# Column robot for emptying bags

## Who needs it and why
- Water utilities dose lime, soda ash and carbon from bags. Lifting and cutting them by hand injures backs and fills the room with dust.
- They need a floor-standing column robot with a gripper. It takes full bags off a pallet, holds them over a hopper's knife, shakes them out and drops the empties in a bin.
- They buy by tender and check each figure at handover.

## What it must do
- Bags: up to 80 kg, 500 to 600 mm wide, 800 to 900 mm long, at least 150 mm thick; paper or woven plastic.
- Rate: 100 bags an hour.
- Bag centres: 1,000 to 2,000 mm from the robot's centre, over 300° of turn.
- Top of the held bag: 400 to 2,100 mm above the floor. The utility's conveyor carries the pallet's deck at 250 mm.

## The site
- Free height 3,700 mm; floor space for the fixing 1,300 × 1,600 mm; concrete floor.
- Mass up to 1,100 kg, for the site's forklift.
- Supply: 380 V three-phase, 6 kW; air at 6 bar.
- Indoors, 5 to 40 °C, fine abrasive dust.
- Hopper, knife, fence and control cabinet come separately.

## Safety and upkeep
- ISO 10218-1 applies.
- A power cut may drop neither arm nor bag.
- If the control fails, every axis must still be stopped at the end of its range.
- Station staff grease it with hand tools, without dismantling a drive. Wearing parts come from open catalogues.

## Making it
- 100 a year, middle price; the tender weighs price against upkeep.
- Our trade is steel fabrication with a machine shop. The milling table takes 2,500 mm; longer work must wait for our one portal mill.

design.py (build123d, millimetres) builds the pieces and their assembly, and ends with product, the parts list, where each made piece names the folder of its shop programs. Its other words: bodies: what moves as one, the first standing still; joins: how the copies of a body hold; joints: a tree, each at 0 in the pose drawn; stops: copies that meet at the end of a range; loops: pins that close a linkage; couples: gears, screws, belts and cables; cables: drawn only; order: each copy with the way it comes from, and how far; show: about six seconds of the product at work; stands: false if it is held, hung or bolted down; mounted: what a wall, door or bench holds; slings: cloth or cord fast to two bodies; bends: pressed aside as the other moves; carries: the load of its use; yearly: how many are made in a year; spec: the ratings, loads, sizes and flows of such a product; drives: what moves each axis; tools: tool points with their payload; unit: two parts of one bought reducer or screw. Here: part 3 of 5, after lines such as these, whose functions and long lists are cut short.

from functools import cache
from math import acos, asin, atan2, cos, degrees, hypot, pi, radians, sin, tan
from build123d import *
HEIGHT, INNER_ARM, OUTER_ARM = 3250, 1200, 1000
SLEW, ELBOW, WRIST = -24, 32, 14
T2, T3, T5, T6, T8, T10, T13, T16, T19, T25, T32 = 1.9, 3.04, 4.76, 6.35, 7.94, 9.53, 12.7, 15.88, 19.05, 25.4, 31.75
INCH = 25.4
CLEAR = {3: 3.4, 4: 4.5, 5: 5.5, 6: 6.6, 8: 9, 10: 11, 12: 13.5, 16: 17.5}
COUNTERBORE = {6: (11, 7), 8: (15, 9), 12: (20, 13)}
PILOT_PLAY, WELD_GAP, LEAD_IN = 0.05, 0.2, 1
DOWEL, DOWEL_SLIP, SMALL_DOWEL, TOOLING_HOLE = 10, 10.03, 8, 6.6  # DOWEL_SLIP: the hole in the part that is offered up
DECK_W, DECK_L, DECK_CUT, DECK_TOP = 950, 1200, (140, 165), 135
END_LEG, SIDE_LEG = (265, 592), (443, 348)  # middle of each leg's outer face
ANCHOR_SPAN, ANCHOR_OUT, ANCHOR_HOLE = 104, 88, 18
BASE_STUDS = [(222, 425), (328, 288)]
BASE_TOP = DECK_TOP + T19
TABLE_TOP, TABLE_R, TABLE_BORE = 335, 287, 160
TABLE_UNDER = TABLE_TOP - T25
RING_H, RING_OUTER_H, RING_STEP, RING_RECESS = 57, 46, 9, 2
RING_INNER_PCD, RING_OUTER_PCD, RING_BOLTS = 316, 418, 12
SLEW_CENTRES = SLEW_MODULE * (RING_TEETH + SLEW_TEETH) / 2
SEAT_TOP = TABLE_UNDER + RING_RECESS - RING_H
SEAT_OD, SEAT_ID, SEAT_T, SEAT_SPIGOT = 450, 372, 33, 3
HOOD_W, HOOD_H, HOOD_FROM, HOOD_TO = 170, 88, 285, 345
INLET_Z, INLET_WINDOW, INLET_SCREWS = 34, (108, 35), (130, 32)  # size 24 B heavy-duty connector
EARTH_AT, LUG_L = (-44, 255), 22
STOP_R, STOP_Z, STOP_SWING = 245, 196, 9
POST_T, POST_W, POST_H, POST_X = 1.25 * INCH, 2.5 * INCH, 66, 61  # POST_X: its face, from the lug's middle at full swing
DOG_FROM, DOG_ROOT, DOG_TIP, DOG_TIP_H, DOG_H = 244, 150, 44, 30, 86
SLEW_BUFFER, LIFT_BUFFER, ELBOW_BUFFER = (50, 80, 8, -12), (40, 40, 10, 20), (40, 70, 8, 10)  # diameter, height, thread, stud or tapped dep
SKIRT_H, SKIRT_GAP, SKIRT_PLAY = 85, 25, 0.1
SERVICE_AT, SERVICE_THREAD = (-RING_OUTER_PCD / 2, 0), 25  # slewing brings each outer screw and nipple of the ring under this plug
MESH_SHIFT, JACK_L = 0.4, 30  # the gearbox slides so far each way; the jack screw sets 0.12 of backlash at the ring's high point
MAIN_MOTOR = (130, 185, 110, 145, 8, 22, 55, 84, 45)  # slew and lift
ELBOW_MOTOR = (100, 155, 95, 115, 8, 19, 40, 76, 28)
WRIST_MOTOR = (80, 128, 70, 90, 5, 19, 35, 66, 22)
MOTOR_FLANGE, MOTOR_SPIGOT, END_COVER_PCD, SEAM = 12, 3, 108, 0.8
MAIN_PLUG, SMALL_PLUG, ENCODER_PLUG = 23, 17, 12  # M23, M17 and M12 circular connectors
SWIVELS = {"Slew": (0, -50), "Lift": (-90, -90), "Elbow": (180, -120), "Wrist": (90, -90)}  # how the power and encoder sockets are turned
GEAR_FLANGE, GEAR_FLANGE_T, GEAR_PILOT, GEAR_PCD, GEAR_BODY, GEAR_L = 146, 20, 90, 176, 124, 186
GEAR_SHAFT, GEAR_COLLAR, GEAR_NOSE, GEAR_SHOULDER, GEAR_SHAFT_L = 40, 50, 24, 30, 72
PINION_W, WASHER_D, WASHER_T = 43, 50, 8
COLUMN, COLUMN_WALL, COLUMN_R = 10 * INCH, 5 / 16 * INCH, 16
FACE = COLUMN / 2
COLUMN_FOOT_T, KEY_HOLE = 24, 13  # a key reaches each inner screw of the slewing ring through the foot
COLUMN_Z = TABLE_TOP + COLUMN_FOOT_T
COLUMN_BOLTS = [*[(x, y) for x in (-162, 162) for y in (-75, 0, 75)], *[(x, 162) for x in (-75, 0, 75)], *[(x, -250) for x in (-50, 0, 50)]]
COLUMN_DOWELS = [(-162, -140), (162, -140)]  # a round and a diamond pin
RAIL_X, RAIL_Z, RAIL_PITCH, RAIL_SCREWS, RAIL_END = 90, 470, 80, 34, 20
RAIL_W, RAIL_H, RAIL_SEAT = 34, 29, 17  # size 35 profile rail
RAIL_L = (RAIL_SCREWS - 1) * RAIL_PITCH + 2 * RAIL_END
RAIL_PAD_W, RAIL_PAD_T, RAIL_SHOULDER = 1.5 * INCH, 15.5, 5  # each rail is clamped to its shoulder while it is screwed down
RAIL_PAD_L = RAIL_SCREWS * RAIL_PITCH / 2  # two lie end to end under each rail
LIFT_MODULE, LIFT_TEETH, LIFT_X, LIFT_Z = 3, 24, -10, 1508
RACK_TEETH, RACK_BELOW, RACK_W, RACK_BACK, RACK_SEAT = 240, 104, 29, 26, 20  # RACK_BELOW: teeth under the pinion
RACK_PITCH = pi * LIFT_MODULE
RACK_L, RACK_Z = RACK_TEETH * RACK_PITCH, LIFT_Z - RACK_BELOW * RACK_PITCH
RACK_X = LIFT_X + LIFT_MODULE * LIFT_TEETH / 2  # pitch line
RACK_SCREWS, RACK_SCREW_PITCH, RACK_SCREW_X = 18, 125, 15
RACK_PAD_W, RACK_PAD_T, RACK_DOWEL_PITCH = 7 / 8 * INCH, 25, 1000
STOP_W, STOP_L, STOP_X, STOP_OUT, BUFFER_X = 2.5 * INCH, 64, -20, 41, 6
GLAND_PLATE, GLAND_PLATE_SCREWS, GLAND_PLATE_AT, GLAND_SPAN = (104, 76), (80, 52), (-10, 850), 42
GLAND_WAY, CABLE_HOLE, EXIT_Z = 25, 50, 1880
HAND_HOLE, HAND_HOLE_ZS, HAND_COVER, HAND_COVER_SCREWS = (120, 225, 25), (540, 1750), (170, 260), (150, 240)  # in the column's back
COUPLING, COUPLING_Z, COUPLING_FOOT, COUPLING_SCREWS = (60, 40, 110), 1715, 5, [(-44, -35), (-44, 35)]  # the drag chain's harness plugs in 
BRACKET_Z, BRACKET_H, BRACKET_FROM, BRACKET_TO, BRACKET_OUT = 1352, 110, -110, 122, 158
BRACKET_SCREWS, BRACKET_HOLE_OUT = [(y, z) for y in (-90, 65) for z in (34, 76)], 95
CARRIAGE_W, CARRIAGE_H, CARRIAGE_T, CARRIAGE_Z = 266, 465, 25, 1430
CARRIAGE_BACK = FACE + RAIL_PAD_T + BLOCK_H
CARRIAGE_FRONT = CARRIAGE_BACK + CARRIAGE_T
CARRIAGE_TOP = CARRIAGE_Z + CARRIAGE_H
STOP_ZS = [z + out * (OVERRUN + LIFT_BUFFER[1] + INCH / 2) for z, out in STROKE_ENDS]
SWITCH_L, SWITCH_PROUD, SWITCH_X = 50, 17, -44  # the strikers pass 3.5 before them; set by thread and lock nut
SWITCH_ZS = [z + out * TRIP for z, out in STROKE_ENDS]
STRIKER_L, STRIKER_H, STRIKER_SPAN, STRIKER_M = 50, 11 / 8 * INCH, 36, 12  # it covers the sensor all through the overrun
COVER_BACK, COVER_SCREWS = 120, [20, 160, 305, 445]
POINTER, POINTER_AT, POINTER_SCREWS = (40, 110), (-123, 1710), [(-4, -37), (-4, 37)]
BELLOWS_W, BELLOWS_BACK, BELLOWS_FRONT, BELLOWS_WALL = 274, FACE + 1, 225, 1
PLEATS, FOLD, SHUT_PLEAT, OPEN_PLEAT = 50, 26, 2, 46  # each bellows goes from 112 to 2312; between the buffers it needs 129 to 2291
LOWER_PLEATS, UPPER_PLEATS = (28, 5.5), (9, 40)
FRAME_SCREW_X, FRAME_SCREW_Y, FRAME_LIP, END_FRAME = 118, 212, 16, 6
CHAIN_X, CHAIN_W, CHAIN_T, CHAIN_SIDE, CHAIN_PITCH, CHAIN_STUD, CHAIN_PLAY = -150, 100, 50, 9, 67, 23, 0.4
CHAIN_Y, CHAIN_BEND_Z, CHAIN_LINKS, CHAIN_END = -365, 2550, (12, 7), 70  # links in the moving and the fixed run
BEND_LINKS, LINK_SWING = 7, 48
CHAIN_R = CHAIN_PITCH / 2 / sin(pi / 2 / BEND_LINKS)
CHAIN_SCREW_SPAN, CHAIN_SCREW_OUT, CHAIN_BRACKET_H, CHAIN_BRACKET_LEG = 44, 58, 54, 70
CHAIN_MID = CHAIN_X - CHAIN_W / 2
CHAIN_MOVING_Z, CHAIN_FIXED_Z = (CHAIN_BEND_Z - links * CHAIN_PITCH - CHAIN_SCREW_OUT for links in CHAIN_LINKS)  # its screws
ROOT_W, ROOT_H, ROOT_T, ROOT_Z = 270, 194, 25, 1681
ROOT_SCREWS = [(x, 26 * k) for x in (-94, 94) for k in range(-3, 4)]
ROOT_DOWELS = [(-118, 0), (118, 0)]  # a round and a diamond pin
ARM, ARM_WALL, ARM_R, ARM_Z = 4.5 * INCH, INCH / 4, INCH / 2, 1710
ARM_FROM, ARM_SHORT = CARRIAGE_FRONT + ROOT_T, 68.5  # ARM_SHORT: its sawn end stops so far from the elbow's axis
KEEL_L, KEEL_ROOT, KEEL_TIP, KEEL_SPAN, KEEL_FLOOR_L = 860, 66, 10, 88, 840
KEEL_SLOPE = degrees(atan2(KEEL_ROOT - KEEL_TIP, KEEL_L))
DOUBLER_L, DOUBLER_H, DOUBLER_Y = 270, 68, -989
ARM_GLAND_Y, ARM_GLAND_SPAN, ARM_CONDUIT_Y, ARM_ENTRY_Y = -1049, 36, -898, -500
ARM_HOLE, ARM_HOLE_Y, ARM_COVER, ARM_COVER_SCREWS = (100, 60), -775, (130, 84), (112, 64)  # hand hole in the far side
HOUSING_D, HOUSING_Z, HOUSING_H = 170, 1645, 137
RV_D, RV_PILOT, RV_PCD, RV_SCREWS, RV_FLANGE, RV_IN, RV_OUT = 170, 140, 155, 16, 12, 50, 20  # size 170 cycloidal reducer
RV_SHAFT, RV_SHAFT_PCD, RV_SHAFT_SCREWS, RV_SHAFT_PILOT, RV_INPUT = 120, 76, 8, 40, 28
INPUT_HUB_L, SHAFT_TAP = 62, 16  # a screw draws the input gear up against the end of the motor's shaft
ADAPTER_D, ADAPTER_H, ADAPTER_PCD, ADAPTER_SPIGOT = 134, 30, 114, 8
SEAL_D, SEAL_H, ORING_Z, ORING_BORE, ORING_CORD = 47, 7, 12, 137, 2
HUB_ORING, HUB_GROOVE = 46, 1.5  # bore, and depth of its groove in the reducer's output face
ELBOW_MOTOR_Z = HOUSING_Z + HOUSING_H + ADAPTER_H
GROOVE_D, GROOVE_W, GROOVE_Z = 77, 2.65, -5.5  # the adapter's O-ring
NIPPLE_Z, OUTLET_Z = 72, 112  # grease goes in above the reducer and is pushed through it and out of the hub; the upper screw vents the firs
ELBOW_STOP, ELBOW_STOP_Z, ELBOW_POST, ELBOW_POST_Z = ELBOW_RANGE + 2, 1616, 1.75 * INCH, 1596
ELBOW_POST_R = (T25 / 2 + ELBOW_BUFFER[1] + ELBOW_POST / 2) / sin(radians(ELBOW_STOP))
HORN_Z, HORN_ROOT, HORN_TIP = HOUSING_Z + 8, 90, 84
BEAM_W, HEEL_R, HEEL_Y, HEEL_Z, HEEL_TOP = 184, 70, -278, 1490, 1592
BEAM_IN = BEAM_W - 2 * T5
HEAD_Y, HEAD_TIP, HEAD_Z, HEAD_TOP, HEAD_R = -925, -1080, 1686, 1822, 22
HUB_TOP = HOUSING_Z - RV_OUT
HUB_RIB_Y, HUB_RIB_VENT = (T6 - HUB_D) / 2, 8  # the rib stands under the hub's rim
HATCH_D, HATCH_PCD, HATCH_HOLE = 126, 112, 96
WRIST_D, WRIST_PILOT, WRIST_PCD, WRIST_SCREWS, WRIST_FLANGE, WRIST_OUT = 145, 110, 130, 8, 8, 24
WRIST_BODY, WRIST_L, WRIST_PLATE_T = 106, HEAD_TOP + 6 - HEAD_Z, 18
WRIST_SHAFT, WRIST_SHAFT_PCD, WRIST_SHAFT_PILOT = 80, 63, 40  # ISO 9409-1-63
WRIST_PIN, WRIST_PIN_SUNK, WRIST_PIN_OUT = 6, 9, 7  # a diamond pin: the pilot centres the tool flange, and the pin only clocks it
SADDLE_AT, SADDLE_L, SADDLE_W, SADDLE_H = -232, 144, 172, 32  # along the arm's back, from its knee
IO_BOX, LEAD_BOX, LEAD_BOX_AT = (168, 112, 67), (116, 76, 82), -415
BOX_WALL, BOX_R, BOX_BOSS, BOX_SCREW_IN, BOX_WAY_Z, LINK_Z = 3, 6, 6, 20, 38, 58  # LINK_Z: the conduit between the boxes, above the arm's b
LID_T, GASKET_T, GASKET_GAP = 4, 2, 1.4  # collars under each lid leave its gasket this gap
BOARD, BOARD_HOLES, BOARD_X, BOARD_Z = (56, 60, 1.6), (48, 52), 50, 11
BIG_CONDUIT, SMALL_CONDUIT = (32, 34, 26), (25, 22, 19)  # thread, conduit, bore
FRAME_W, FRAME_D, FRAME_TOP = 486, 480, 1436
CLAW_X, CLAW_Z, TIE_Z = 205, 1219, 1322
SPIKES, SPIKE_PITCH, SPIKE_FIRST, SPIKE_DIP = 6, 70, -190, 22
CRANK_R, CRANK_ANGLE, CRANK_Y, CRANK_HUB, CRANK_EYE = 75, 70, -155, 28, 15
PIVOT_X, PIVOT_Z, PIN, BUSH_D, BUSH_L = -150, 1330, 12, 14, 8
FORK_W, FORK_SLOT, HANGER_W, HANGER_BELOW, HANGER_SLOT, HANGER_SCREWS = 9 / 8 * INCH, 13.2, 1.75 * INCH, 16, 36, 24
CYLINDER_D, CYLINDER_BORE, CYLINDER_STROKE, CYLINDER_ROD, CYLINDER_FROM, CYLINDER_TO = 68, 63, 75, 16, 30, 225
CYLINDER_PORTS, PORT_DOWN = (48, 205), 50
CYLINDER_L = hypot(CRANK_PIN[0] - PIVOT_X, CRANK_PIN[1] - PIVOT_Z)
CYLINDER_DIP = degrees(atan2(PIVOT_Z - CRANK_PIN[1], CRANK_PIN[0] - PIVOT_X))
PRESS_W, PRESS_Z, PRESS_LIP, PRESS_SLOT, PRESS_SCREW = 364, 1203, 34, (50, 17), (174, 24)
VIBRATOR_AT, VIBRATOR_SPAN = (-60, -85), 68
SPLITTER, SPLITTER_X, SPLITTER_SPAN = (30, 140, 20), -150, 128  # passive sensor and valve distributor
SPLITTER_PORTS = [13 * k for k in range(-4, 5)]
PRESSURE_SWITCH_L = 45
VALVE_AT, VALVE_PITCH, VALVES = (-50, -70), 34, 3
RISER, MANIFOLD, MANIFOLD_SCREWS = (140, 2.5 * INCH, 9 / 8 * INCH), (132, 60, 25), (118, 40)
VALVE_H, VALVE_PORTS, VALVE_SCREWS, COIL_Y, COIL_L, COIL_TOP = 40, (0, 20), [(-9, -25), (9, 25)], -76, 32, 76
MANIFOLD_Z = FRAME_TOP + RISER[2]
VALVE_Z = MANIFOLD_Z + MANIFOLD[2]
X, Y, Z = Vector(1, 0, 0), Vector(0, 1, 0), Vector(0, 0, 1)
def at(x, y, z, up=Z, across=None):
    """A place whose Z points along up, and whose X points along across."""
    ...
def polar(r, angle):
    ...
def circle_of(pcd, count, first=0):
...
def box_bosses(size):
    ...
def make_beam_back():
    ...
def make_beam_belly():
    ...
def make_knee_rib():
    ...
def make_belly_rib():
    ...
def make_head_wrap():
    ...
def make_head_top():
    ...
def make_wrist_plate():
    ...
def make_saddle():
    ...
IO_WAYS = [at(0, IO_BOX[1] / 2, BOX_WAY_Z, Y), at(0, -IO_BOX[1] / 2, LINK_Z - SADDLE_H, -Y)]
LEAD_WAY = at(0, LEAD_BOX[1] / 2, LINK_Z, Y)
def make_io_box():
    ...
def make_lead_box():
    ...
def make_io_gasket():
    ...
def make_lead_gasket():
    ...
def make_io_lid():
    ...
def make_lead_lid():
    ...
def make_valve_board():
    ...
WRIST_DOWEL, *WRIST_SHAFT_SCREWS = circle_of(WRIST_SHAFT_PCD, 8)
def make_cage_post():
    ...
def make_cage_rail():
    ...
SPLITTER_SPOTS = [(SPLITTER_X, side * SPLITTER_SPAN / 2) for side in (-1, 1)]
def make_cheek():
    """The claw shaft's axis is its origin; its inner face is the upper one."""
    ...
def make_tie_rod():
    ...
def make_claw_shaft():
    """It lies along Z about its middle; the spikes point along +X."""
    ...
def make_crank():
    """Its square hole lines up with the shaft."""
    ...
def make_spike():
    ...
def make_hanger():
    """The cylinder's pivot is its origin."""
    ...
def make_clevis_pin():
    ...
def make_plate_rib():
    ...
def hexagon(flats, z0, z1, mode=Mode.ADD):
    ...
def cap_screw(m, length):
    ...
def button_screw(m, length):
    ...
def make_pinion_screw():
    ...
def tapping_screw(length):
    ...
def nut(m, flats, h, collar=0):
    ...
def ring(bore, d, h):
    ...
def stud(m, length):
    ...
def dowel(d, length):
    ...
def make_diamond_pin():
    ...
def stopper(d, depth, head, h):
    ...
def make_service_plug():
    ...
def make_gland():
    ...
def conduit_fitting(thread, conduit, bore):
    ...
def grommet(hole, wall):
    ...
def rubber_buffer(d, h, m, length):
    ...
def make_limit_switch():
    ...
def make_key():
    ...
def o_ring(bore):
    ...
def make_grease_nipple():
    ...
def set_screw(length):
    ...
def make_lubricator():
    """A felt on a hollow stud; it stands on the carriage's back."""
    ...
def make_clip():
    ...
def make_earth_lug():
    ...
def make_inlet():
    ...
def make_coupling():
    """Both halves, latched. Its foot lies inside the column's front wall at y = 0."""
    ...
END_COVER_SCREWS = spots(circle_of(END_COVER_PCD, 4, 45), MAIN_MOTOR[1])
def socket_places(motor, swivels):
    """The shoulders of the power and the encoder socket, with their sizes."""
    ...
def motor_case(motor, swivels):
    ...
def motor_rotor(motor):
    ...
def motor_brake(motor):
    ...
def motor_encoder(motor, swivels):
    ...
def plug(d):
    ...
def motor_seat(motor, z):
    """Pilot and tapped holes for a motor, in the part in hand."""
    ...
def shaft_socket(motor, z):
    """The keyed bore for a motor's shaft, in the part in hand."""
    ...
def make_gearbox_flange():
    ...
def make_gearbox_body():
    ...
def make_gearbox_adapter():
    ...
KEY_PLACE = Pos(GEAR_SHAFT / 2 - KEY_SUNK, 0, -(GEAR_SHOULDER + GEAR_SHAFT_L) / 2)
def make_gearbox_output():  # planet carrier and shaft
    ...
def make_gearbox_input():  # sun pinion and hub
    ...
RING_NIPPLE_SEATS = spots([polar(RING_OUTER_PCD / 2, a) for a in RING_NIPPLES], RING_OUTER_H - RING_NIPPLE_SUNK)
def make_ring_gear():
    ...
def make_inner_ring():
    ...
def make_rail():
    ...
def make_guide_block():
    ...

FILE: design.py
def make_rack():
    """Its pitch line is x = 0, and its teeth point along -X."""
    flank = tan(radians(20)) * LIFT_MODULE
    tooth = [(1.25 * LIFT_MODULE, RACK_PITCH / 4 - 1.25 * flank), (-LIFT_MODULE, RACK_PITCH / 4 + flank),
             (-LIFT_MODULE, 0.75 * RACK_PITCH - flank), (1.25 * LIFT_MODULE, 0.75 * RACK_PITCH + 1.25 * flank)]
    with BuildPart() as rack:
        with BuildSketch(Plane.XZ):
            polygon([(RACK_BACK, 0), (1.25 * LIFT_MODULE, 0), *[(x, z + k * RACK_PITCH) for k in range(RACK_TEETH) for x, z in tooth], (1.25 * LIFT_MODULE, RACK_L), (RACK_BACK, RACK_L)])
        extrude(amount=RACK_W)
        counterbores([at(RACK_SCREW_X, -RACK_W, z, -Y) for z in RACK_HOLES], 8, RACK_W)
        holes([at(RACK_SCREW_X, -RACK_W, z, -Y) for z in RACK_DOWELS], SMALL_DOWEL, RACK_W)
    return rack.part


def make_rv_case():
    """It bears on the housing at z = 0."""
    groove = [(RV_PILOT / 2 - 0.02, ORING_Z - 1.4), (ORING_BORE / 2, ORING_Z - 1.4), (ORING_BORE / 2, ORING_Z + 1.4), (RV_PILOT / 2 - 0.02, ORING_Z + 1.4)]
    bore = RV_SHAFT / 2 + 0.05
    with BuildPart() as case:
        revolve(turned([(bore, -RV_FLANGE), (RV_D / 2, -RV_FLANGE, 0.5), (RV_D / 2, 0), (RV_PILOT / 2 - 0.02, 0), *groove, (RV_PILOT / 2 - 0.02, RV_IN, 1),
                        (bore, RV_IN), (bore, RV_IN - 10), (bore + 4, RV_IN - 10), (bore + 4, 0), (bore, 0)]), Axis.Z)
        holes(spots(circle_of(RV_PCD, RV_SCREWS), 0), CLEAR[6], RV_FLANGE)
    return case.part


def make_rv_output():  # carrier with the cycloidal discs
    r = RV_SHAFT / 2
    with BuildPart() as carrier:
        revolve(turned([(0, 6 - RV_OUT), (RV_SHAFT_PILOT / 2, 6 - RV_OUT), (RV_SHAFT_PILOT / 2, -RV_OUT, 0.5), (r, -RV_OUT, 0.5), (r, 0.05), (r + 4, 0.05), (r + 4, RV_IN - 10.05),
                        (r, RV_IN - 10.05), (r, RV_IN + 6), (9.1, RV_IN + 6), (9.1, RV_IN - 12), (0, RV_IN - 12)]), Axis.Z)
        holes(spots(circle_of(RV_SHAFT_PCD, RV_SHAFT_SCREWS), -RV_OUT, -Z), 10, 20)
        holes(spots([HUB_DOWEL], -RV_OUT, -Z), 6, 9)
        with BuildSketch(Plane.XZ), Locations((HUB_ORING / 2, -RV_OUT)):
            Rectangle(GROOVE_W, HUB_GROOVE, align=Align.MIN)
        revolve(axis=Axis.Z, mode=Mode.SUBTRACT)
        disc(8, -RV_OUT, 12, Mode.SUBTRACT)  # the grease's way from the discs and the bearing to the hub
        holes([at(r + 4, 0, 8, X)], 6, 2 * r + 8)
    return carrier.part


def make_rv_input():
    """The input gear, on the motor's shaft; the motor's face is z = 0. A cone leads it into the seal, and its tip runs 2 clear of the carrier."""
    r, tip = RV_INPUT / 2, HOUSING_Z + RV_IN - 10 - ELBOW_MOTOR_Z
    with BuildPart() as gear:
        revolve(turned([(CLEAR[5] / 2, -5), (r, -5), (r, 8 - INPUT_HUB_L), (r - 2.5, -INPUT_HUB_L), (9, -INPUT_HUB_L - 3), (9, tip, 1), (4.75, tip),
                        (4.75, -INPUT_HUB_L), (CLEAR[5] / 2, -INPUT_HUB_L)]), Axis.Z)
        shaft_socket(ELBOW_MOTOR, 0)
    return gear.part


def make_wrist_case():
    """It bears on the wrist plate at z = 0."""
    pilot, bore = (WRIST_PILOT - PILOT_PLAY) / 2, WRIST_SHAFT / 2 + 0.05
    with BuildPart() as case:
        revolve(turned([(bore, 6 - WRIST_OUT), (pilot, 6 - WRIST_OUT, 1), (pilot, -WRIST_FLANGE), (WRIST_D / 2, -WRIST_FLANGE, 0.5), (WRIST_D / 2, 0), (pilot, 0), (pilot, 24, 1),
                        (WRIST_BODY / 2, 24), (WRIST_BODY / 2, WRIST_L, 1), (15, WRIST_L), (15, WRIST_L - 8), (20.05, WRIST_L - 8), (20.05, 90), (10.1, 90), (10.1, 60),
                        (bore + 5, 60), (bore + 5, 0), (bore, 0)]), Axis.Z)
        holes(spots(circle_of(WRIST_PCD, WRIST_SCREWS, 22.5), 0), CLEAR[6], WRIST_FLANGE)
        motor_seat(WRIST_MOTOR, WRIST_L)
    return case.part


def make_wrist_output():
    r = WRIST_SHAFT / 2
    with BuildPart() as carrier:
        revolve(turned([(0, 6 - WRIST_OUT), (WRIST_SHAFT_PILOT / 2, 6 - WRIST_OUT), (WRIST_SHAFT_PILOT / 2, -WRIST_OUT, 0.5), (r, -WRIST_OUT, 0.5), (r, 0.05), (r + 5, 0.05),
                        (r + 5, 59.95), (0, 59.95)]), Axis.Z)
        holes(spots(WRIST_SHAFT_SCREWS, -WRIST_OUT, -Z), 6, 14)
        holes(spots([WRIST_DOWEL], -WRIST_OUT, -Z), WRIST_PIN, 8)
    return carrier.part


def make_wrist_input():  # sun pinion and hub
    with BuildPart() as sun:
        disc(20, 60.5, 91)
        disc(40, 90.1, WRIST_L - 8.1)
        shaft_socket(WRIST_MOTOR, WRIST_L)
    return sun.part


# ================================================================ bellows and drag chain
def bellows_section(inset, wall, z):
    x, y = BELLOWS_W / 2 - inset, inset - BELLOWS_FRONT
    side = [(x, y), (x, -BELLOWS_BACK), (x - wall, -BELLOWS_BACK), (x - wall, y + wall)]
    with BuildSketch(Plane.XY.offset(z)) as section:
        polygon(side + [(-u, v) for u, v in side[::-1]])
    return section.sketch


def pleats(length, lowest, low_pitch):
    """Fabric between two end frames, in the part in hand. Every fold is equally wide, so a pleat grows shallower as it opens."""
    pitch = (length - 2 * END_FRAME - lowest * low_pitch) / (PLEATS - lowest)
    creases = [(0, END_FRAME)]
    for step in [low_pitch] * lowest + [pitch] * (PLEATS - lowest):
        z = creases[-1][1]
        creases += [(FOLD * cos(asin(step / 2 / FOLD)), z + step / 2), (0, z + step)]
    loft([bellows_section(0.5 + depth, BELLOWS_WALL, z) for depth, z in creases], ruled=True)
    for z in (0, length - END_FRAME):
        extrude(bellows_section(0, 22, z), END_FRAME)


def carriage_lugs(z, way):
    """Two lugs of an end frame, which lie on the carriage's face."""
    for side in (-1, 1):
        slab(24, BELLOWS_FRONT - CARRIAGE_FRONT, *sorted((z, z + way * FRAME_LIP)), side * FRAME_SCREW_X, -(BELLOWS_FRONT + CARRIAGE_FRONT) / 2)
        holes([at(side * FRAME_SCREW_X, -BELLOWS_FRONT, z + way * FRAME_LIP / 2, -Y)], CLEAR[5], 3)


def make_lower_bellows():
    with BuildPart() as bellows:
        pleats(CARRIAGE_Z - COLUMN_Z, *LOWER_PLEATS)
        carriage_lugs(CARRIAGE_Z - COLUMN_Z, 1)
        for x, y in BELLOWS_FOOT_SCREWS:
            slab(24, FRAME_LIP, 0, 2.5, x, y)
        holes(spots(BELLOWS_FOOT_SCREWS, 2.5), CLEAR[5], 2.5)
    return bellows.part


UPPER_BELLOWS_L = HEIGHT - T6 - CARRIAGE_TOP


def make_upper_bellows():
    with BuildPart() as bellows:
        pleats(UPPER_BELLOWS_L, *UPPER_PLEATS)
        carriage_lugs(0, -1)
        holes(spots(BELLOWS_CAP_SCREWS, UPPER_BELLOWS_L), 5, END_FRAME)
    return bellows.part


def chain_cheeks(length, pins):
    """The +X side plate of a link that runs along +Y, in the part in hand: the outer leaf has the eye at 0, the inner leaf the stud at its length."""
    leaf, r = (CHAIN_SIDE - CHAIN_PLAY) / 2, CHAIN_T / 2
    for x, own, other in ((CHAIN_W / 2 - leaf, 0, length), (CHAIN_W / 2 - CHAIN_SIDE, length, 0)):
        with BuildSketch(Plane.YZ.offset(x)) as plate:
            Rectangle(length, CHAIN_T - 4, align=(Align.MIN, Align.CENTER))
            for y in pins:
                with Locations((y, 0)):
                    Circle(r if y == own else r + CHAIN_PLAY, mode=Mode.ADD if y == own else Mode.SUBTRACT)
        extrude(plate.sketch, leaf)
    with BuildSketch(Plane.YZ.offset(CHAIN_W / 2 - CHAIN_SIDE)) as bridge:
        with Locations((length / 2, 0)):
            Rectangle(8, CHAIN_T - 4)
        if length in pins:
            with Locations((length, 0)):
                Circle(CHAIN_STUD / 2)
    extrude(bridge.sketch, CHAIN_SIDE)
    for y in pins:
        holes([at(CHAIN_W / 2, y, 0, X)], CHAIN_STUD - 5 if y else CHAIN_STUD + CHAIN_PLAY, CHAIN_SIDE)


def make_chain_link():
    with BuildPart() as link:
        chain_cheeks(CHAIN_PITCH, (0, CHAIN_PITCH))
        mirror(about=Plane.YZ)
        for z in (3 - CHAIN_T / 2, CHAIN_T / 2 - 7):
            slab(CHAIN_W - 2 * CHAIN_SIDE, 26, z, z + 4, y=CHAIN_PITCH / 2)  # cross bars
    return link.part


def chain_end(pin):
    """The end link, whose bracket takes two screws."""
    screws_y = CHAIN_SCREW_OUT if pin == 0 else CHAIN_END - CHAIN_SCREW_OUT
    floor = at(0, screws_y, (CHAIN_T / 2 - 5) * (1 if pin == 0 else -1), Z * (-1 if pin == 0 else 1))
    with BuildPart() as end:
        chain_cheeks(CHAIN_END, (pin,))
        mirror(about=Plane.YZ)
        with Locations(floor):
            slab(CHAIN_W - 2, 24, -5, 0)
            holes(spots([(side * CHAIN_SCREW_SPAN / 2, 0) for side in (-1, 1)], 0), CLEAR[6], 5)
    return end.part


# ================================================================ pneumatics
def make_cylinder_barrel():
    """Its pivot is its origin, its rod leaves along +Z, and its ports look along +X."""
    r = CYLINDER_D / 2
    with BuildPart() as barrel:
        revolve(turned([(0, CYLINDER_FROM), (r + 1, CYLINDER_FROM, 3), (r + 1, CYLINDER_FROM + 34), (r - 1, CYLINDER_FROM + 36), (r - 1, CYLINDER_TO - 38), (r + 1, CYLINDER_TO - 36),
                        (r + 1, CYLINDER_TO, 2), (15, CYLINDER_TO), (15, CYLINDER_TO + 22, 1), (0, CYLINDER_TO + 22)]), Axis.Z)
        hexagon(38, CYLINDER_TO + 4, CYLINDER_TO + 12)
        with BuildSketch(Plane.XZ), Locations((0, CYLINDER_FROM / 2)):
            SlotCenterToCenter(CYLINDER_FROM, 26, rotation=90)
        extrude(amount=T13 / 2, both=True)
        with Locations(*[at(0, 0, z, X) for z in CYLINDER_PORTS]):
            disc(14, 0, PORT_DOWN)  # flow controls
        slab(8, 10, CYLINDER_TO - 75, CYLINDER_TO - 50, x=-r - 2)  # reed switch
        disc(CYLINDER_BORE, PISTON_Z - CYLINDER_STROKE, PISTON_Z + PISTON_L, Mode.SUBTRACT)
        disc(CYLINDER_ROD + 0.1, PISTON_Z, CYLINDER_L, Mode.SUBTRACT)
        holes([at(0, T13 / 2, 0, Y)], BUSH_D, T13)
    return barrel.part


PISTON_L = 30
PISTON_Z = CYLINDER_TO - 38 - PISTON_L


def make_cylinder_rod():
    """Piston, rod and rod clevis, fully out."""
    with BuildPart() as rod:
        disc(CYLINDER_BORE - 0.1, PISTON_Z, PISTON_Z + PISTON_L)
        disc(CYLINDER_ROD, PISTON_Z, CYLINDER_L - 40)
        hexagon(22, CYLINDER_L - 56, CYLINDER_L - 48)
        with BuildSketch(Plane.XZ) as fork:
            with Locations((0, CYLINDER_L - 48)):
                Rectangle(27, 62, align=(Align.CENTER, Align.MIN))
            fillet(fork.vertices().group_by(Axis.Y)[-1], 10)
        extrude(amount=FORK_W / 2, both=True)
        slab(30, T10 + 0.8, CYLINDER_L - 38, CYLINDER_L + 15, mode=Mode.SUBTRACT)
        holes([at(0, FORK_W / 2, CYLINDER_L, Y)], PIN, FORK_W)
    return rod.part


VALVE_TAPS = spots([(x + (k - 1) * VALVE_PITCH, y) for k in range(VALVES) for x, y in VALVE_SCREWS], MANIFOLD[2])
COIL_END = at(0, COIL_Y - COIL_L / 2, VALVE_H / 2, -Y)
GAUGE_PORT = at(VALVE_PITCH, MANIFOLD[1] / 2, MANIFOLD[2] / 2, Y)


def make_manifold():
    with BuildPart() as manifold:
        slab(*MANIFOLD[:2], 0, MANIFOLD[2])
        holes(spots(corners(*MANIFOLD_SCREWS), MANIFOLD[2]), CLEAR[5], MANIFOLD[2])
        with Locations(*[at(side * MANIFOLD[0] / 2, 0, MANIFOLD[2] / 2, X * side) for side in (-1, 1)]):
            disc(15, 0, 12)  # silencer and supply fitting
        holes(VALVE_TAPS, 4, 12)
        holes([GAUGE_PORT], 10, 10)
    return manifold.part


def make_pressure_switch():
    with BuildPart() as switch:
        disc(10, -8, 0)
        hexagon(17, 0, 24)
        disc(16, 24, PRESSURE_SWITCH_L)
    return switch.part


def solenoid_valve(coils):
    with BuildPart() as valve:
        slab(27, 80, 0, VALVE_H)
        slab(22, 20, 6, VALVE_H - 4, y=-50)  # pilot
        with BuildSketch(Plane.XZ.offset(-COIL_Y - COIL_L / 2)), Locations((0, VALVE_H / 2)):
            RectangleRounded(28, 34, 6)  # coil
        extrude(amount=COIL_L)
        slab(22, 28, VALVE_H - 4, COIL_TOP - 10, y=COIL_Y)  # plug
        with Locations((0, COIL_Y)):
            disc(14, COIL_TOP - 10, COIL_TOP - 2)
            disc(6, COIL_TOP - 2, COIL_TOP + 1)
        with Locations(COIL_END):
            disc(8, 0, 8)
        if coils == 2:
            mirror(about=Plane.XZ)
            with Locations((5, -18)):
                disc(8, VALVE_H, VALVE_H + 5)  # bleed button
        with Locations(*[(0, y) for y in VALVE_PORTS]):
            disc(13, VALVE_H, VALVE_H + 10)
            disc(6, VALVE_H + 1, VALVE_H + 10, Mode.SUBTRACT)
        holes(spots(VALVE_SCREWS, VALVE_H), CLEAR[4], VALVE_H)
    return valve.part


def make_port_plug():  # shuts the vibrator valve's spare port
    with BuildPart() as stopper:
        disc(6, -9, 0)
        disc(8, 0, 8)
    return stopper.part


def make_splitter():
    with BuildPart() as splitter:
        with BuildSketch():
            RectangleRounded(*SPLITTER[:2], 5)
        extrude(amount=SPLITTER[2])
        with Locations(*[(0, y) for y in SPLITTER_PORTS]):
            disc(11, SPLITTER[2], SPLITTER[2] + 14)
        holes(spots([(0, y) for _, y in SPLITTER_SPOTS], SPLITTER[2]), CLEAR[4], SPLITTER[2])
    return splitter.part

def make_vibrator():
    with BuildPart() as vibrator:
        with BuildSketch(Plane.XZ):
            Rectangle(VIBRATOR_SPAN + 18, 12, align=(Align.CENTER, Align.MIN))
            with Locations((0, 26)):
                Circle(25)
        extrude(amount=16.5, both=True)
        disc(12, 48, 62)
        holes(spots([(side * VIBRATOR_SPAN / 2, 0) for side in (-1, 1)], 12), 6, 12)
    return vibrator.part


# ================================================================ places
TURRET = Rot(0, 0, SLEW)
ELBOW_AXIS = TURRET * Pos(0, -INNER_ARM, 0)
FOREARM = ELBOW_AXIS * Rot(0, 0, ELBOW)
WRIST_AXIS = FOREARM * Pos(0, -OUTER_ARM, 0)
HAND = WRIST_AXIS * Rot(0, 0, WRIST)

FEET = [*[Pos(x, y, 0) * Rot(0, 0, 180 * (y > 0)) for x, y in quartered([END_LEG])], *[Pos(x, y, 0) * Rot(0, 0, 90 if x > 0 else -90) for x, y in quartered([SIDE_LEG])]]
ANCHORS = [foot * Pos(side * ANCHOR_SPAN / 2, -ANCHOR_OUT, T16) for foot in FEET for side in (-1, 1)]
STUDS = spots(quartered(BASE_STUDS), BASE_TOP)
INLET = at(0, HOOD_TO + T6, BASE_TOP + INLET_Z, Y)
EARTH = Pos(*EARTH_AT, BASE_TOP)
POSTS = [Rot(0, 0, side * STOP_SWING) * Pos(side * POST_X, -STOP_R, BASE_TOP) * Rot(0, 0, 90 - 90 * side) for side in (-1, 1)]
SLEW_BUFFERS = [Rot(0, 0, side * STOP_SWING) * at(side * POST_X, -STOP_R, STOP_Z, -X * side) for side in (-1, 1)]
HORN_POST = ELBOW_AXIS * Pos(0, -ELBOW_POST_R, ELBOW_POST_Z) * Rot(0, 0, 45)
COUPLING_PLACE = TURRET * Pos(0, COLUMN_WALL - FACE, COUPLING_Z)
POINTER_PLACE = TURRET * at(CARRIAGE_W / 2 + T2, *POINTER_AT, X)
CARRIAGE = TURRET * at(0, -CARRIAGE_BACK, CARRIAGE_Z, -Y)
ROOT = TURRET * at(0, -CARRIAGE_FRONT, ROOT_Z, -Y)
GEARBOX = {"Slew": TURRET * Pos(SLEW_CENTRES, 0, TABLE_TOP), "Lift": TURRET * at(LIFT_X, -CARRIAGE_FRONT, LIFT_Z, -Y)}
MOTOR = {"Slew": GEARBOX["Slew"] * Pos(0, 0, GEAR_L), "Lift": GEARBOX["Lift"] * Pos(0, 0, GEAR_L) * Rot(0, 0, -90),
         "Elbow": ELBOW_AXIS * Pos(0, 0, ELBOW_MOTOR_Z) * Rot(0, 0, 180), "Wrist": WRIST_AXIS * Pos(0, 0, HEAD_Z + WRIST_L) * Rot(0, 0, 180)}
MOTOR_SIZE = {"Slew": MAIN_MOTOR, "Lift": MAIN_MOTOR, "Elbow": ELBOW_MOTOR, "Wrist": WRIST_MOTOR}
POWER, ENCODER = ({axis: MOTOR[axis] * socket_places(MOTOR_SIZE[axis], SWIVELS[axis])[k][0] for axis in MOTOR} for k in (0, 1))
PINION_END = Pos(0, 0, -GEAR_SHOULDER - PINION_W)
RAILS = [TURRET * Pos(side * RAIL_X, -FACE - RAIL_PAD_T, RAIL_Z) for side in (-1, 1)]
RACK = TURRET * Pos(RACK_X, -FACE - RACK_PAD_T, RACK_Z)
STOPS = [TURRET * at(STOP_X, -FACE - STOP_OUT, z + way * INCH / 2, Z * way) for z, way in zip(STOP_ZS, (1, -1))]
SWITCHES = [TURRET * at(SWITCH_X, -FACE, z, -Y) for z in SWITCH_ZS]
GUARD_SCREWS = [TURRET * p for p in guard_screws(TABLE_TOP - T25 / 2, SKIRT_PLAY + T3, T3)]
BOXES = [(FOREARM * IO_BOX_PLACE, IO_BOX), (FOREARM * LEAD_BOX_PLACE, LEAD_BOX)]
LEAD_LID = FOREARM * LEAD_BOX_PLACE * Pos(0, 0, LEAD_BOX[2] + GASKET_GAP + LID_T)
IO_ENTRY, *BOX_LINK = *[FOREARM * IO_BOX_PLACE * p for p in IO_WAYS], FOREARM * LEAD_BOX_PLACE * LEAD_WAY
HALVES = [HAND, HAND * Rot(0, 0, 180)]
CLAWS = [half * at(CLAW_X, 0, CLAW_Z, Y, Vector(-cos(radians(SPIKE_DIP)), 0, -sin(radians(SPIKE_DIP)))) for half in HALVES]
CYLINDERS = [half * Pos(PIVOT_X, CRANK_Y, PIVOT_Z) * Rot(0, 90 + CYLINDER_DIP, 0) for half in HALVES]
CHEEKS = [half * at(CLAW_X, side * FRAME_D / 2, CLAW_Z, -Y * side, X * side) for half in HALVES for side in (-1, 1)]
PINS = [cylinder * at(0, -FORK_W / 2, z, Y) for z in (0, CYLINDER_L) for cylinder in CYLINDERS]
VALVE_PLACES = [HAND * Pos(VALVE_AT[0] + (k - 1) * VALVE_PITCH, VALVE_AT[1], VALVE_Z) for k in range(VALVES)]
COILS = [*VALVE_PLACES, *[p * Rot(0, 0, 180) for p in VALVE_PLACES[:2]]]
PRESSURE_SWITCH = HAND * Pos(*VALVE_AT, MANIFOLD_Z) * GAUGE_PORT
CHAIN_PINS = [Vector(CHAIN_MID, CHAIN_Y + CHAIN_R + y, CHAIN_BEND_Z + z) for y, z in (
    *[(CHAIN_R, -k * CHAIN_PITCH) for k in range(CHAIN_LINKS[1], 0, -1)], *[polar(CHAIN_R, 180 * k / BEND_LINKS) for k in range(BEND_LINKS)],
    *[(-CHAIN_R, -k * CHAIN_PITCH) for k in range(CHAIN_LINKS[0] + 2)])]
*CHAIN, CHAIN_TAIL = [TURRET * at(*a, X.cross(b - a).normalized()) for a, b in zip(CHAIN_PINS, CHAIN_PINS[1:])]
VIBRATOR = HAND * Pos(*VIBRATOR_AT, PRESS_Z + T3)

if __name__ == "__main__":
    foot, leg, gusset, long_web, cross_web = make_foot(), make_leg(), make_gusset(), make_long_web(), make_cross_web()
    rail_pad, rail, block, stop_block, striker, rib = make_rail_pad(), make_rail(), make_guide_block(), make_stop_block(), make_striker(), make_bracket_rib()
    cover, keel, doubler, beam_side, chain_link = make_carriage_cover(), make_keel(), make_doubler(), make_beam_side(), make_chain_link()
    post, cage_rail, cheek, tie_rod, hanger = make_cage_post(), make_cage_rail(), make_cheek(), make_tie_rod(), make_hanger()
    shaft, crank, spike, pin, clip = make_claw_shaft(), make_crank(), make_spike(), make_clevis_pin(), make_clip()
    barrel, rod, valve, gland = make_cylinder_barrel(), make_cylinder_rod(), solenoid_valve(2), make_gland()
    stop_post, column_cover, plate_rib, diamond_pin, nipple = make_stop_post(), make_column_cover(), make_plate_rib(), make_diamond_pin(), make_grease_nipple()
    assembly = Compound(children=[
        *[p * foot for p in FEET],  # Foot
        *[p * at(0, T13, T16, -Y) * leg for p in FEET],  # Leg
        *[p * at(T8 / 2, 0, T16, -X, -Y) * gusset for p in FEET],  # Gusset
        *[at(side * END_LEG[0] - T8 / 2, 0, T16, X) * long_web for side in (-1, 1)],  # Long web
        *[at(0, side * SIDE_LEG[1] + T8 / 2, T16, -Y) * cross_web for side in (-1, 1)],  # Cross web
        Pos(0, 0, DECK_TOP - T16) * make_deck(),  # Deck-1
        *[p * Pos(0, 0, 65 - T16) * stud(16, 65) for p in ANCHORS],  # Anchor stud
        *[p * ring(17, 30, 3) for p in ANCHORS],  # Anchor washer
        *[p * Pos(0, 0, 3) * nut(16, 24, 14.8) for p in ANCHORS],  # Anchor nut
        Pos(0, 0, DECK_TOP) * make_base_plate(),  # Base plate-1
        Pos(0, 0, BASE_TOP) * make_dust_floor(),  # Dust floor-1
        Pos(0, 0, BASE_TOP) * Rot(0, 0, 90) * make_pedestal(),  # Pedestal-1
        Pos(0, 0, SEAT_TOP - SEAT_T) * make_ring_seat(),  # Ring seat-1
        Pos(0, 0, BASE_TOP) * Rot(0, 0, 90) * make_drum(),  # Drum-1
        at(0, HOOD_TO, BASE_TOP, -Y) * make_inlet_hood(),  # Inlet hood-1
        at(0, HOOD_TO + T6, BASE_TOP, -Y) * make_inlet_plate(),  # Inlet plate-1
        *[p * stop_post for p in POSTS],  # Stop post
        Pos(0, 0, BASE_TOP) * Rot(0, 0, 90) * make_stop_shoe(),  # Stop shoe-1
        at(T32 / 2, 0, BASE_TOP, -X, -Y) * make_stop_lug(),  # Stop lug-1
        *[p * rubber_buffer(*SLEW_BUFFER) for p in SLEW_BUFFERS],  # Slew buffer
        *[p * at(0, 0, -POST_T, -Z) * cap_screw(8, 40) for p in SLEW_BUFFERS],  # Buffer screw
        *[p * Pos(0, 0, 42) * stud(16, 80) for p in STUDS],  # Base stud
        *[p * ring(17, 30, 3) for p in STUDS],  # Base washer
        *[p * Pos(0, 0, 3) * nut(16, 24, 14.8) for p in STUDS],  # Base nut
        INLET * make_inlet(),  # Inlet connector-1
        *[INLET * p * cap_screw(4, 10) for p in spots(corners(*INLET_SCREWS), 4)],  # Inlet screw
        EARTH * make_earth_lug(),  # Earth lug-1
        EARTH * Pos(0, 0, 1) * cap_screw(6, 10),  # Earth screw-1
        Pos(0, 0, SEAT_TOP) * make_ring_gear(),  # Slewing ring gear-1
        *[p * cap_screw(12, 50) for p in spots(circle_of(RING_OUTER_PCD, RING_BOLTS), SEAT_TOP + RING_OUTER_H - COUNTERBORE[12][1])],  # Ring gear screw
        *[Pos(0, 0, SEAT_TOP) * p * nipple for p in RING_NIPPLE_SEATS],  # Grease nipple

        TURRET * Pos(0, 0, SEAT_TOP) * make_inner_ring(),  # Slewing inner ring-1
        TURRET * Pos(0, 0, TABLE_UNDER) * make_turntable(),  # Turntable-1
        TURRET * at(0, DOG_FROM + T25, TABLE_UNDER, -Y) * make_slew_dog(),  # Slew dog-1
        *[TURRET * p * cap_screw(12, 30) for p in spots(INNER_SCREWS, TABLE_TOP - COUNTERBORE[12][1])],  # Turntable screw
        TURRET * Pos(*SERVICE_AT, TABLE_TOP) * make_service_plug(),  # Service cap-1
        GEARBOX["Slew"] * at((GEAR_PILOT - PILOT_PLAY) / 2 + JACK_L, 0, -T25 / 2, X) * set_screw(JACK_L),  # Jack screw-1
        TURRET * Pos(0, 0, TABLE_TOP - SKIRT_H) * make_skirt(),  # Skirt-1
        TURRET * Pos(0, 0, TABLE_TOP - SKIRT_H) * make_nose_guard(),  # Nose guard-1
        TURRET * Pos(0, 0, TABLE_TOP - SKIRT_H) * make_nose_floor(),  # Nose floor-1
        *[p * cap_screw(6, 12) for p in GUARD_SCREWS],  # Guard screw
        GEARBOX["Slew"] * make_gearbox_flange(),  # Slew gearbox flange-1
        GEARBOX["Slew"] * make_gearbox_body(),  # Slew gearbox body-1
        GEARBOX["Slew"] * make_gearbox_adapter(),  # Slew gearbox adapter-1
        GEARBOX["Slew"] * make_gearbox_output(),  # Slew gearbox output-1
        GEARBOX["Slew"] * make_gearbox_input(),  # Slew gearbox input-1
        GEARBOX["Slew"] * PINION_END * make_slew_pinion(),  # Slew pinion-1
        GEARBOX["Lift"] * make_gearbox_flange(),  # Lift gearbox flange-1
        GEARBOX["Lift"] * make_gearbox_body(),  # Lift gearbox body-1
        GEARBOX["Lift"] * make_gearbox_adapter(),  # Lift gearbox adapter-1
        GEARBOX["Lift"] * make_gearbox_output(),  # Lift gearbox output-1
        MOTOR["Lift"] * Pos(0, 0, -GEAR_L) * make_gearbox_input(),  # Lift gearbox input-1
        GEARBOX["Lift"] * PINION_END * make_lift_pinion(),  # Lift pinion-1
        *[p * KEY_PLACE * make_key() for p in GEARBOX.values()],  # Parallel key
        *[p * PINION_END * Rot(180, 0, 0) * make_pinion_washer() for p in GEARBOX.values()],  # Pinion washer
        *[p * PINION_END * at(0, 0, -WASHER_T, -Z) * make_pinion_screw() for p in GEARBOX.values()],  # Pinion screw
        *[box * p * cap_screw(10, 40) for box in GEARBOX.values() for p in spots(circle_of(GEAR_PCD, 4, 45), GEAR_FLANGE_T)],  # Gearbox screw
        MOTOR["Slew"] * motor_case(MAIN_MOTOR, SWIVELS["Slew"]),  # Slew motor-1
        MOTOR["Slew"] * motor_rotor(MAIN_MOTOR),  # Slew rotor-1
        MOTOR["Slew"] * motor_brake(MAIN_MOTOR),  # Slew brake-1
        MOTOR["Slew"] * motor_encoder(MAIN_MOTOR, SWIVELS["Slew"]),  # Slew encoder-1
        MOTOR["Lift"] * motor_case(MAIN_MOTOR, SWIVELS["Lift"]),  # Lift motor-1
        MOTOR["Lift"] * motor_rotor(MAIN_MOTOR),  # Lift rotor-1
        MOTOR["Lift"] * motor_brake(MAIN_MOTOR),  # Lift brake-1
        MOTOR["Lift"] * motor_encoder(MAIN_MOTOR, SWIVELS["Lift"]),  # Lift encoder-1
        MOTOR["Elbow"] * motor_case(ELBOW_MOTOR, SWIVELS["Elbow"]),  # Elbow motor-1
        MOTOR["Elbow"] * motor_rotor(ELBOW_MOTOR),  # Elbow rotor-1
        MOTOR["Elbow"] * motor_brake(ELBOW_MOTOR),  # Elbow brake-1
        MOTOR["Elbow"] * motor_encoder(ELBOW_MOTOR, SWIVELS["Elbow"]),  # Elbow encoder-1
        MOTOR["Wrist"] * motor_case(WRIST_MOTOR, SWIVELS["Wrist"]),  # Wrist motor-1
        MOTOR["Wrist"] * motor_rotor(WRIST_MOTOR),  # Wrist rotor-1
        MOTOR["Wrist"] * motor_brake(WRIST_MOTOR),  # Wrist brake-1
        MOTOR["Wrist"] * motor_encoder(WRIST_MOTOR, SWIVELS["Wrist"]),  # Wrist encoder-1
        *[MOTOR[axis] * p * cap_screw(8, 25) for axis in ("Slew", "Lift", "Elbow") for p in spots(circle_of(MOTOR_SIZE[axis][3], 4, 45), MOTOR_FLANGE)],  # Motor screw
        *[MOTOR["Wrist"] * p * cap_screw(5, 25) for p in spots(circle_of(WRIST_MOTOR[3], 4, 45), MOTOR_FLANGE)],  # Wrist motor screw
        *[MOTOR[axis] * p * cap_screw(5, 8) for axis in GEARBOX for p in END_COVER_SCREWS],  # End cover screw
        *[POWER[axis] * plug(MAIN_PLUG) for axis in ("Slew", "Lift")],  # Main plug
        *[POWER[axis] * plug(SMALL_PLUG) for axis in ("Elbow", "Wrist")],  # Small plug
        *[p * plug(ENCODER_PLUG) for p in ENCODER.values()],  # Encoder plug

        TURRET * Pos(0, 0, TABLE_TOP) * make_column_foot(),  # Column foot-1
        TURRET * Pos(0, 0, COLUMN_Z) * make_column(),  # Column-1
        TURRET * Pos(0, 0, HEIGHT - T6) * make_column_cap(),  # Column cap-1
        *[p * Pos(0, RAIL_PAD_T, RAIL_L / 2 + (half + over) * RAIL_PAD_L) * Rot(0, 180 * over, 0) * rail_pad for half in (-1, 0) for p, over in zip(RAILS, (1, 0))],  # Rail pad
        RACK * Pos(RACK_SCREW_X, RACK_PAD_T, 0) * make_rack_pad(),  # Rack pad-1
        *[TURRET * at(STOP_X, -FACE, z, -Y) * stop_block for z in STOP_ZS],  # Stop block
        TURRET * Pos(*COLUMN_DOWELS[0], TABLE_TOP - 20) * dowel(DOWEL, 40),  # Column dowel-1
        TURRET * Pos(*COLUMN_DOWELS[1], TABLE_TOP - 20) * diamond_pin,  # Diamond pin-1
        *[TURRET * p * cap_screw(16, 45) for p in spots(COLUMN_BOLTS, COLUMN_Z)],  # Column screw
        *[TURRET * Pos(x, y, COLUMN_Z) * stopper(KEY_HOLE, 8, 16, 1) for x, y in KEY_CAPS],  # Key hole cap
        COUPLING_PLACE * make_coupling(),  # Harness connector-1
        *[COUPLING_PLACE * at(x, COUPLING_FOOT, z, Y) * cap_screw(5, 12) for x, z in COUPLING_SCREWS],  # Connector screw
        *[TURRET * p * column_cover for p in HAND_HOLES],  # Column cover
        *[TURRET * hole * p * button_screw(5, 10) for hole in HAND_HOLES for p in spots(corners(*HAND_COVER_SCREWS), T3)],  # Hand hole screw
        TURRET * DATUM_PLACE * button_screw(6, 8),  # Datum screw-1
        *[p * rail for p in RAILS],  # Rail
        *[p * at(0, -RAIL_SEAT, z, -Y) * cap_screw(8, 30) for p in RAILS for z in RAIL_HOLES],  # Rail screw
        RACK * make_rack(),  # Rack-1
        *[RACK * at(RACK_SCREW_X, -RACK_SEAT, z, -Y) * cap_screw(8, 40) for z in RACK_HOLES],  # Rack screw
        *[RACK * at(RACK_SCREW_X, -RACK_W, z, Y) * dowel(SMALL_DOWEL, 45) for z in RACK_DOWELS],  # Rack dowel
        *[p * Pos(BUFFER_X, 0, 0) * rubber_buffer(*LIFT_BUFFER) for p in STOPS],  # Lift buffer
        *[p * Pos(0, 0, SWITCH_PROUD) * make_limit_switch() for p in SWITCHES],  # Proximity sensor
        *[p * nut(12, 17, 4) for p in SWITCHES],  # Lock nut
        TURRET * Pos(FACE, 0, BRACKET_Z) * make_cabinet_bracket(),  # Cabinet bracket-1
        *[TURRET * Pos(FACE + T6, BRACKET_TO - T6, BRACKET_Z + z) * rib for z in (0, BRACKET_H - T6)],  # Bracket rib
        *[TURRET * at(FACE + T6, y, BRACKET_Z + z, X) * ring(8.4, 16, 1.6) for y, z in BRACKET_SCREWS],  # Bracket washer
        *[TURRET * at(FACE + T6 + 1.6, y, BRACKET_Z + z, X) * cap_screw(8, 16) for y, z in BRACKET_SCREWS],  # Bracket screw
        TURRET * GLAND_PLATE_PLACE * make_gland_plate(),  # Gland plate-1
        *[TURRET * GLAND_PLATE_PLACE * p * cap_screw(5, 12) for p in spots(corners(*GLAND_PLATE_SCREWS), T5)],  # Gland plate screw
        *[TURRET * GLAND_PLATE_PLACE * p * gland for p in spots(GLAND_SPOTS, T5)],  # Gland
        TURRET * at(-FACE, FIXED_RUN_Y, EXIT_Z, -X) * grommet(CABLE_HOLE, COLUMN_WALL),  # Column grommet-1
        TURRET * FIXED_BRACKET_PLACE * make_fixed_chain_bracket(),  # Fixed chain bracket-1
        TURRET * MOVING_BRACKET_PLACE * make_moving_chain_bracket(),  # Moving chain bracket-1
        *[TURRET * place * p * cap_screw(6, 14) for place in (FIXED_BRACKET_PLACE, MOVING_BRACKET_PLACE) for p in chain_bracket_screws(-T6)],  # Chain bracket screw
        CHAIN[0] * Pos(0, -CHAIN_END, 0) * chain_end(CHAIN_END),  # Fixed chain end-1
        *[p * chain_link for p in CHAIN],  # Chain link
        CHAIN_TAIL * chain_end(0),  # Moving chain end-1
        *[TURRET * at(CHAIN_MID + side * CHAIN_SCREW_SPAN / 2, y + CHAIN_T / 2 - 5, z, -Y) * button_screw(6, 12)
          for y, z in ((FIXED_RUN_Y, CHAIN_FIXED_Z), (CHAIN_Y, CHAIN_MOVING_Z)) for side in (-1, 1)],  # Chain screw

        *[TURRET * Pos(x, -FACE - RAIL_PAD_T, CARRIAGE_Z + z) * block for x, z in BLOCK_SPOTS],  # Guide block
        CARRIAGE * make_carriage_plate(),  # Carriage plate-1
        *[CARRIAGE * p * dowel(SMALL_DOWEL, 24) for p in spots(DATUM_PINS, -8)],  # Datum pin
        *[CARRIAGE * p * nipple for p in spots(CARRIAGE_NIPPLES, CARRIAGE_T)],  # Grease nipple
        CARRIAGE * at(*LUBRICATOR_AT, 0, -Z) * make_lubricator(),  # Felt lubricator-1
        *[CARRIAGE * p * cap_screw(8, 25) for p in spots(BLOCK_SCREWS, CARRIAGE_T - COUNTERBORE[8][1])],  # Block screw
        *[CARRIAGE * p * striker for p in spots(STRIKER_SPOTS, -STRIKER_L)],  # Striker
        *[CARRIAGE * p * cap_screw(STRIKER_M, 30) for p in spots(STRIKER_SCREWS, CARRIAGE_T - COUNTERBORE[STRIKER_M][1])],  # Striker screw
        *[TURRET * at(side * CARRIAGE_W / 2, -CARRIAGE_FRONT, CARRIAGE_Z + CARRIAGE_H / 2, X * side) * cover for side in (-1, 1)],  # Carriage cover
        *[CARRIAGE * at(side * (CARRIAGE_W / 2 + T2), y, CARRIAGE_T / 2, X * side) * button_screw(5, 10) for side in (-1, 1) for y in COVER_SCREWS],  # Cover screw
        POINTER_PLACE * make_pointer(),  # Pointer-1
        *[POINTER_PLACE * p * button_screw(5, 8) for p in spots(POINTER_SCREWS, T2)],  # Pointer screw
        *[POINTER_PLACE * p * nut(5, 8, 2.5) for p in spots(POINTER_SCREWS, -T2, -Z)],  # Pointer nut
        TURRET * Pos(0, 0, COLUMN_Z) * make_lower_bellows(),  # Lower bellows-1
        TURRET * Pos(0, 0, CARRIAGE_TOP) * make_upper_bellows(),  # Upper bellows-1
        *[TURRET * p * button_screw(5, 10) for p in spots(BELLOWS_FOOT_SCREWS, COLUMN_Z + 2.5)],  # Bellows screw
        *[CARRIAGE * p * button_screw(5, 10) for p in spots(LIP_SCREWS, BELLOWS_FRONT - CARRIAGE_BACK)],  # Bellows screw
        *[TURRET * p * button_screw(5, 12) for p in spots(BELLOWS_CAP_SCREWS, HEIGHT)],  # Cap screw

        ROOT * make_arm_flange(),  # Arm flange-1
        TURRET * ARM_PLACE * make_arm_tube(),  # Arm tube-1
        *[TURRET * at(x, -ARM_FROM, ARM_Z - ARM / 2, -X, -Y) * keel for x in (KEEL_SPAN / 2, T8 - KEEL_SPAN / 2)],  # Keel
        TURRET * Pos(0, -ARM_FROM - 0.5, ARM_Z - ARM / 2 - KEEL_ROOT) * Rot(-KEEL_SLOPE, 0, 0) * make_keel_floor(),  # Keel floor-1
        *[TURRET * at(side * ARM / 2, DOUBLER_Y, ARM_Z - 6, X * side) * doubler for side in (-1, 1)],  # Doubler
        ELBOW_AXIS * Pos(0, 0, HOUSING_Z) * make_elbow_housing(),  # Elbow housing-1
        ELBOW_AXIS * Pos(0, 0, HORN_Z) * make_stop_horn(),  # Stop horn-1
        HORN_POST * make_horn_post(),  # Horn post-1
        *[HORN_POST * p * rubber_buffer(*ELBOW_BUFFER) for p in ELBOW_BUFFER_SEATS],  # Elbow buffer
        TURRET * ARM_HOLE_PLACE * make_arm_cover(),  # Arm cover-1
        *[TURRET * ARM_HOLE_PLACE * p * button_screw(5, 10) for p in spots(corners(*ARM_COVER_SCREWS), T3)],  # Hand hole screw
        ROOT * Pos(*ROOT_DOWELS[0], -20) * dowel(DOWEL, 40),  # Arm dowel-1
        ROOT * Pos(*ROOT_DOWELS[1], -20) * diamond_pin,  # Diamond pin-2
        *[ROOT * p * cap_screw(10, 45) for p in spots(ROOT_SCREWS, ROOT_T)],  # Arm screw
        TURRET * at(-ARM / 2, ARM_ENTRY_Y, ARM_Z, -X) * grommet(CABLE_HOLE, ARM_WALL),  # Arm grommet-1
        *[TURRET * p * gland for p in ARM_GLANDS],  # Gland
        *[p * conduit_fitting(*BIG_CONDUIT) for p in (TURRET * Pos(0, ARM_CONDUIT_Y, ARM_TOP), IO_ENTRY, *BOX_LINK)],  # Conduit fitting
        ELBOW_AXIS * Pos(0, 0, HOUSING_Z) * make_rv_case(),  # Elbow reducer case-1
        FOREARM * Pos(0, 0, HOUSING_Z) * make_rv_output(),  # Elbow reducer output-1
        MOTOR["Elbow"] * make_rv_input(),  # Elbow reducer input-1
        MOTOR["Elbow"] * at(0, 0, -INPUT_HUB_L, -Z) * cap_screw(5, 35),  # Input gear screw-1
        ELBOW_AXIS * Pos(0, 0, HOUSING_Z + ORING_Z) * o_ring(ORING_BORE),  # O-ring-1
        ELBOW_AXIS * Pos(0, 0, HOUSING_Z + HOUSING_H + GROOVE_Z + GROOVE_W / 2) * o_ring(GROOVE_D),  # Adapter O-ring-1
        *[ELBOW_AXIS * p * cap_screw(6, 25) for p in spots(circle_of(RV_PCD, RV_SCREWS), HOUSING_Z - RV_FLANGE, -Z)],  # Elbow reducer screw
        ELBOW_AXIS * Pos(0, 0, HOUSING_Z + HOUSING_H) * make_motor_adapter(),  # Motor adapter-1
        ELBOW_AXIS * Pos(0, 0, HOUSING_Z + HOUSING_H - ADAPTER_SPIGOT) * ring(RV_INPUT, SEAL_D, SEAL_H),  # Shaft seal-1
        *[ELBOW_AXIS * p * cap_screw(6, 35) for p in spots(circle_of(ADAPTER_PCD, 4), ELBOW_MOTOR_Z - COUNTERBORE[6][1])],  # Adapter screw
        *[ELBOW_AXIS * at(-HOUSING_D / 2, 0, HOUSING_Z + NIPPLE_Z, -X) * nipple],  # Grease nipple
        ELBOW_AXIS * at(1 - HOUSING_D / 2, 0, HOUSING_Z + OUTLET_Z, -X) * set_screw(8),  # Grease outlet screw-1

        FOREARM * Pos(0, 0, HEEL_TOP - T13) * make_elbow_hub(),  # Elbow hub-1
        FOREARM * Pos(0, 0, HEEL_TOP - T13) * make_heel_top(),  # Heel top-1
        FOREARM * Pos(0, 0, HEEL_Z) * make_heel_wrap(),  # Heel wrap-1
        FOREARM * Pos(0, 0, HEEL_Z) * make_heel_floor(),  # Heel floor-1
        FOREARM * at(0, FLOOR_END + T6, HEEL_Z + T5, -Y) * make_bulkhead(),  # Bulkhead-1
        FOREARM * at(0, HUB_RIB_Y, HEEL_Z + T5, -Y) * make_hub_rib(),  # Hub rib-1
        FOREARM * at(-T25 / 2, 0, HEEL_Z, X) * make_heel_lug(),  # Heel lug-1
        *[FOREARM * BEAM_PLACE * Pos(0, 0, z) * beam_side for z in (-T5, BEAM_IN)],  # Beam side
        FOREARM * BEAM_PLACE * make_beam_back(),  # Beam back-1
        FOREARM * BEAM_PLACE * make_beam_belly(),  # Beam belly-1
        FOREARM * KNEE_RIB_PLACE * make_knee_rib(),  # Knee rib-1
        FOREARM * BELLY_RIB_PLACE * make_belly_rib(),  # Belly rib-1
        WRIST_AXIS * Pos(0, 0, HEAD_Z) * make_head_wrap(),  # Head wrap-1
        WRIST_AXIS * Pos(0, 0, HEAD_Z) * make_wrist_plate(),  # Wrist plate-1
        WRIST_AXIS * Pos(0, 0, HEAD_TOP - T5) * make_head_top(),  # Head top-1
        FOREARM * ON_BACK * at(-SADDLE_W / 2, SADDLE_AT, 0, X) * make_saddle(),  # Saddle-1
        FOREARM * Pos(*HUB_DOWEL, HUB_TOP - 8) * dowel(6, 16),  # Hub dowel-1
        *[FOREARM * p * cap_screw(10, 60) for p in spots(circle_of(RV_SHAFT_PCD, RV_SHAFT_SCREWS), HEEL_TOP - T13, -Z)],  # Hub screw
        FOREARM * Pos(0, 0, HUB_TOP + HUB_GROOVE / 2) * o_ring(HUB_ORING),  # Hub O-ring-1
        FOREARM * at(0, 0, HEEL_TOP - T13 + 1, -Z) * set_screw(8),  # Grease outlet screw-2
        FOREARM * Pos(0, 0, HEEL_Z - T2) * make_hatch(),  # Hatch-1
        *[FOREARM * p * button_screw(4, 8) for p in spots(circle_of(HATCH_PCD, 4, 45), HEEL_Z - T2, -Z)],  # Hatch screw
        WRIST_AXIS * Pos(0, 0, HEAD_Z) * make_wrist_case(),  # Wrist reducer case-1
        HAND * Pos(0, 0, HEAD_Z) * make_wrist_output(),  # Wrist reducer output-1
        MOTOR["Wrist"] * Pos(0, 0, -WRIST_L) * make_wrist_input(),  # Wrist reducer input-1
        *[WRIST_AXIS * p * cap_screw(6, 25) for p in spots(circle_of(WRIST_PCD, WRIST_SCREWS, 22.5), HEAD_Z - WRIST_FLANGE, -Z)],  # Wrist reducer screw
        FOREARM * IO_BOX_PLACE * make_io_box(),  # IO box-1
        FOREARM * IO_BOX_PLACE * Pos(0, 0, IO_BOX[2]) * make_io_gasket(),  # IO gasket-1
        FOREARM * IO_BOX_PLACE * Pos(0, 0, IO_BOX[2] + GASKET_GAP) * make_io_lid(),  # IO lid-1
        FOREARM * LEAD_BOX_PLACE * make_lead_box(),  # Lead box-1
        FOREARM * LEAD_BOX_PLACE * Pos(0, 0, LEAD_BOX[2]) * make_lead_gasket(),  # Lead gasket-1
        LEAD_LID * Pos(0, 0, -LID_T) * make_lead_lid(),  # Lead lid-1
        *[box * p * cap_screw(4, 8) for box, size in BOXES for p in spots(box_feet(size), BOX_WALL)],  # Box screw
        *[box * p * tapping_screw(13) for box, size in BOXES for p in spots(box_bosses(size), size[2] + GASKET_GAP + LID_T)],  # Lid screw
        FOREARM * IO_BOX_PLACE * Pos(BOARD_X, 0, BOARD_Z) * make_valve_board(),  # Valve board-1
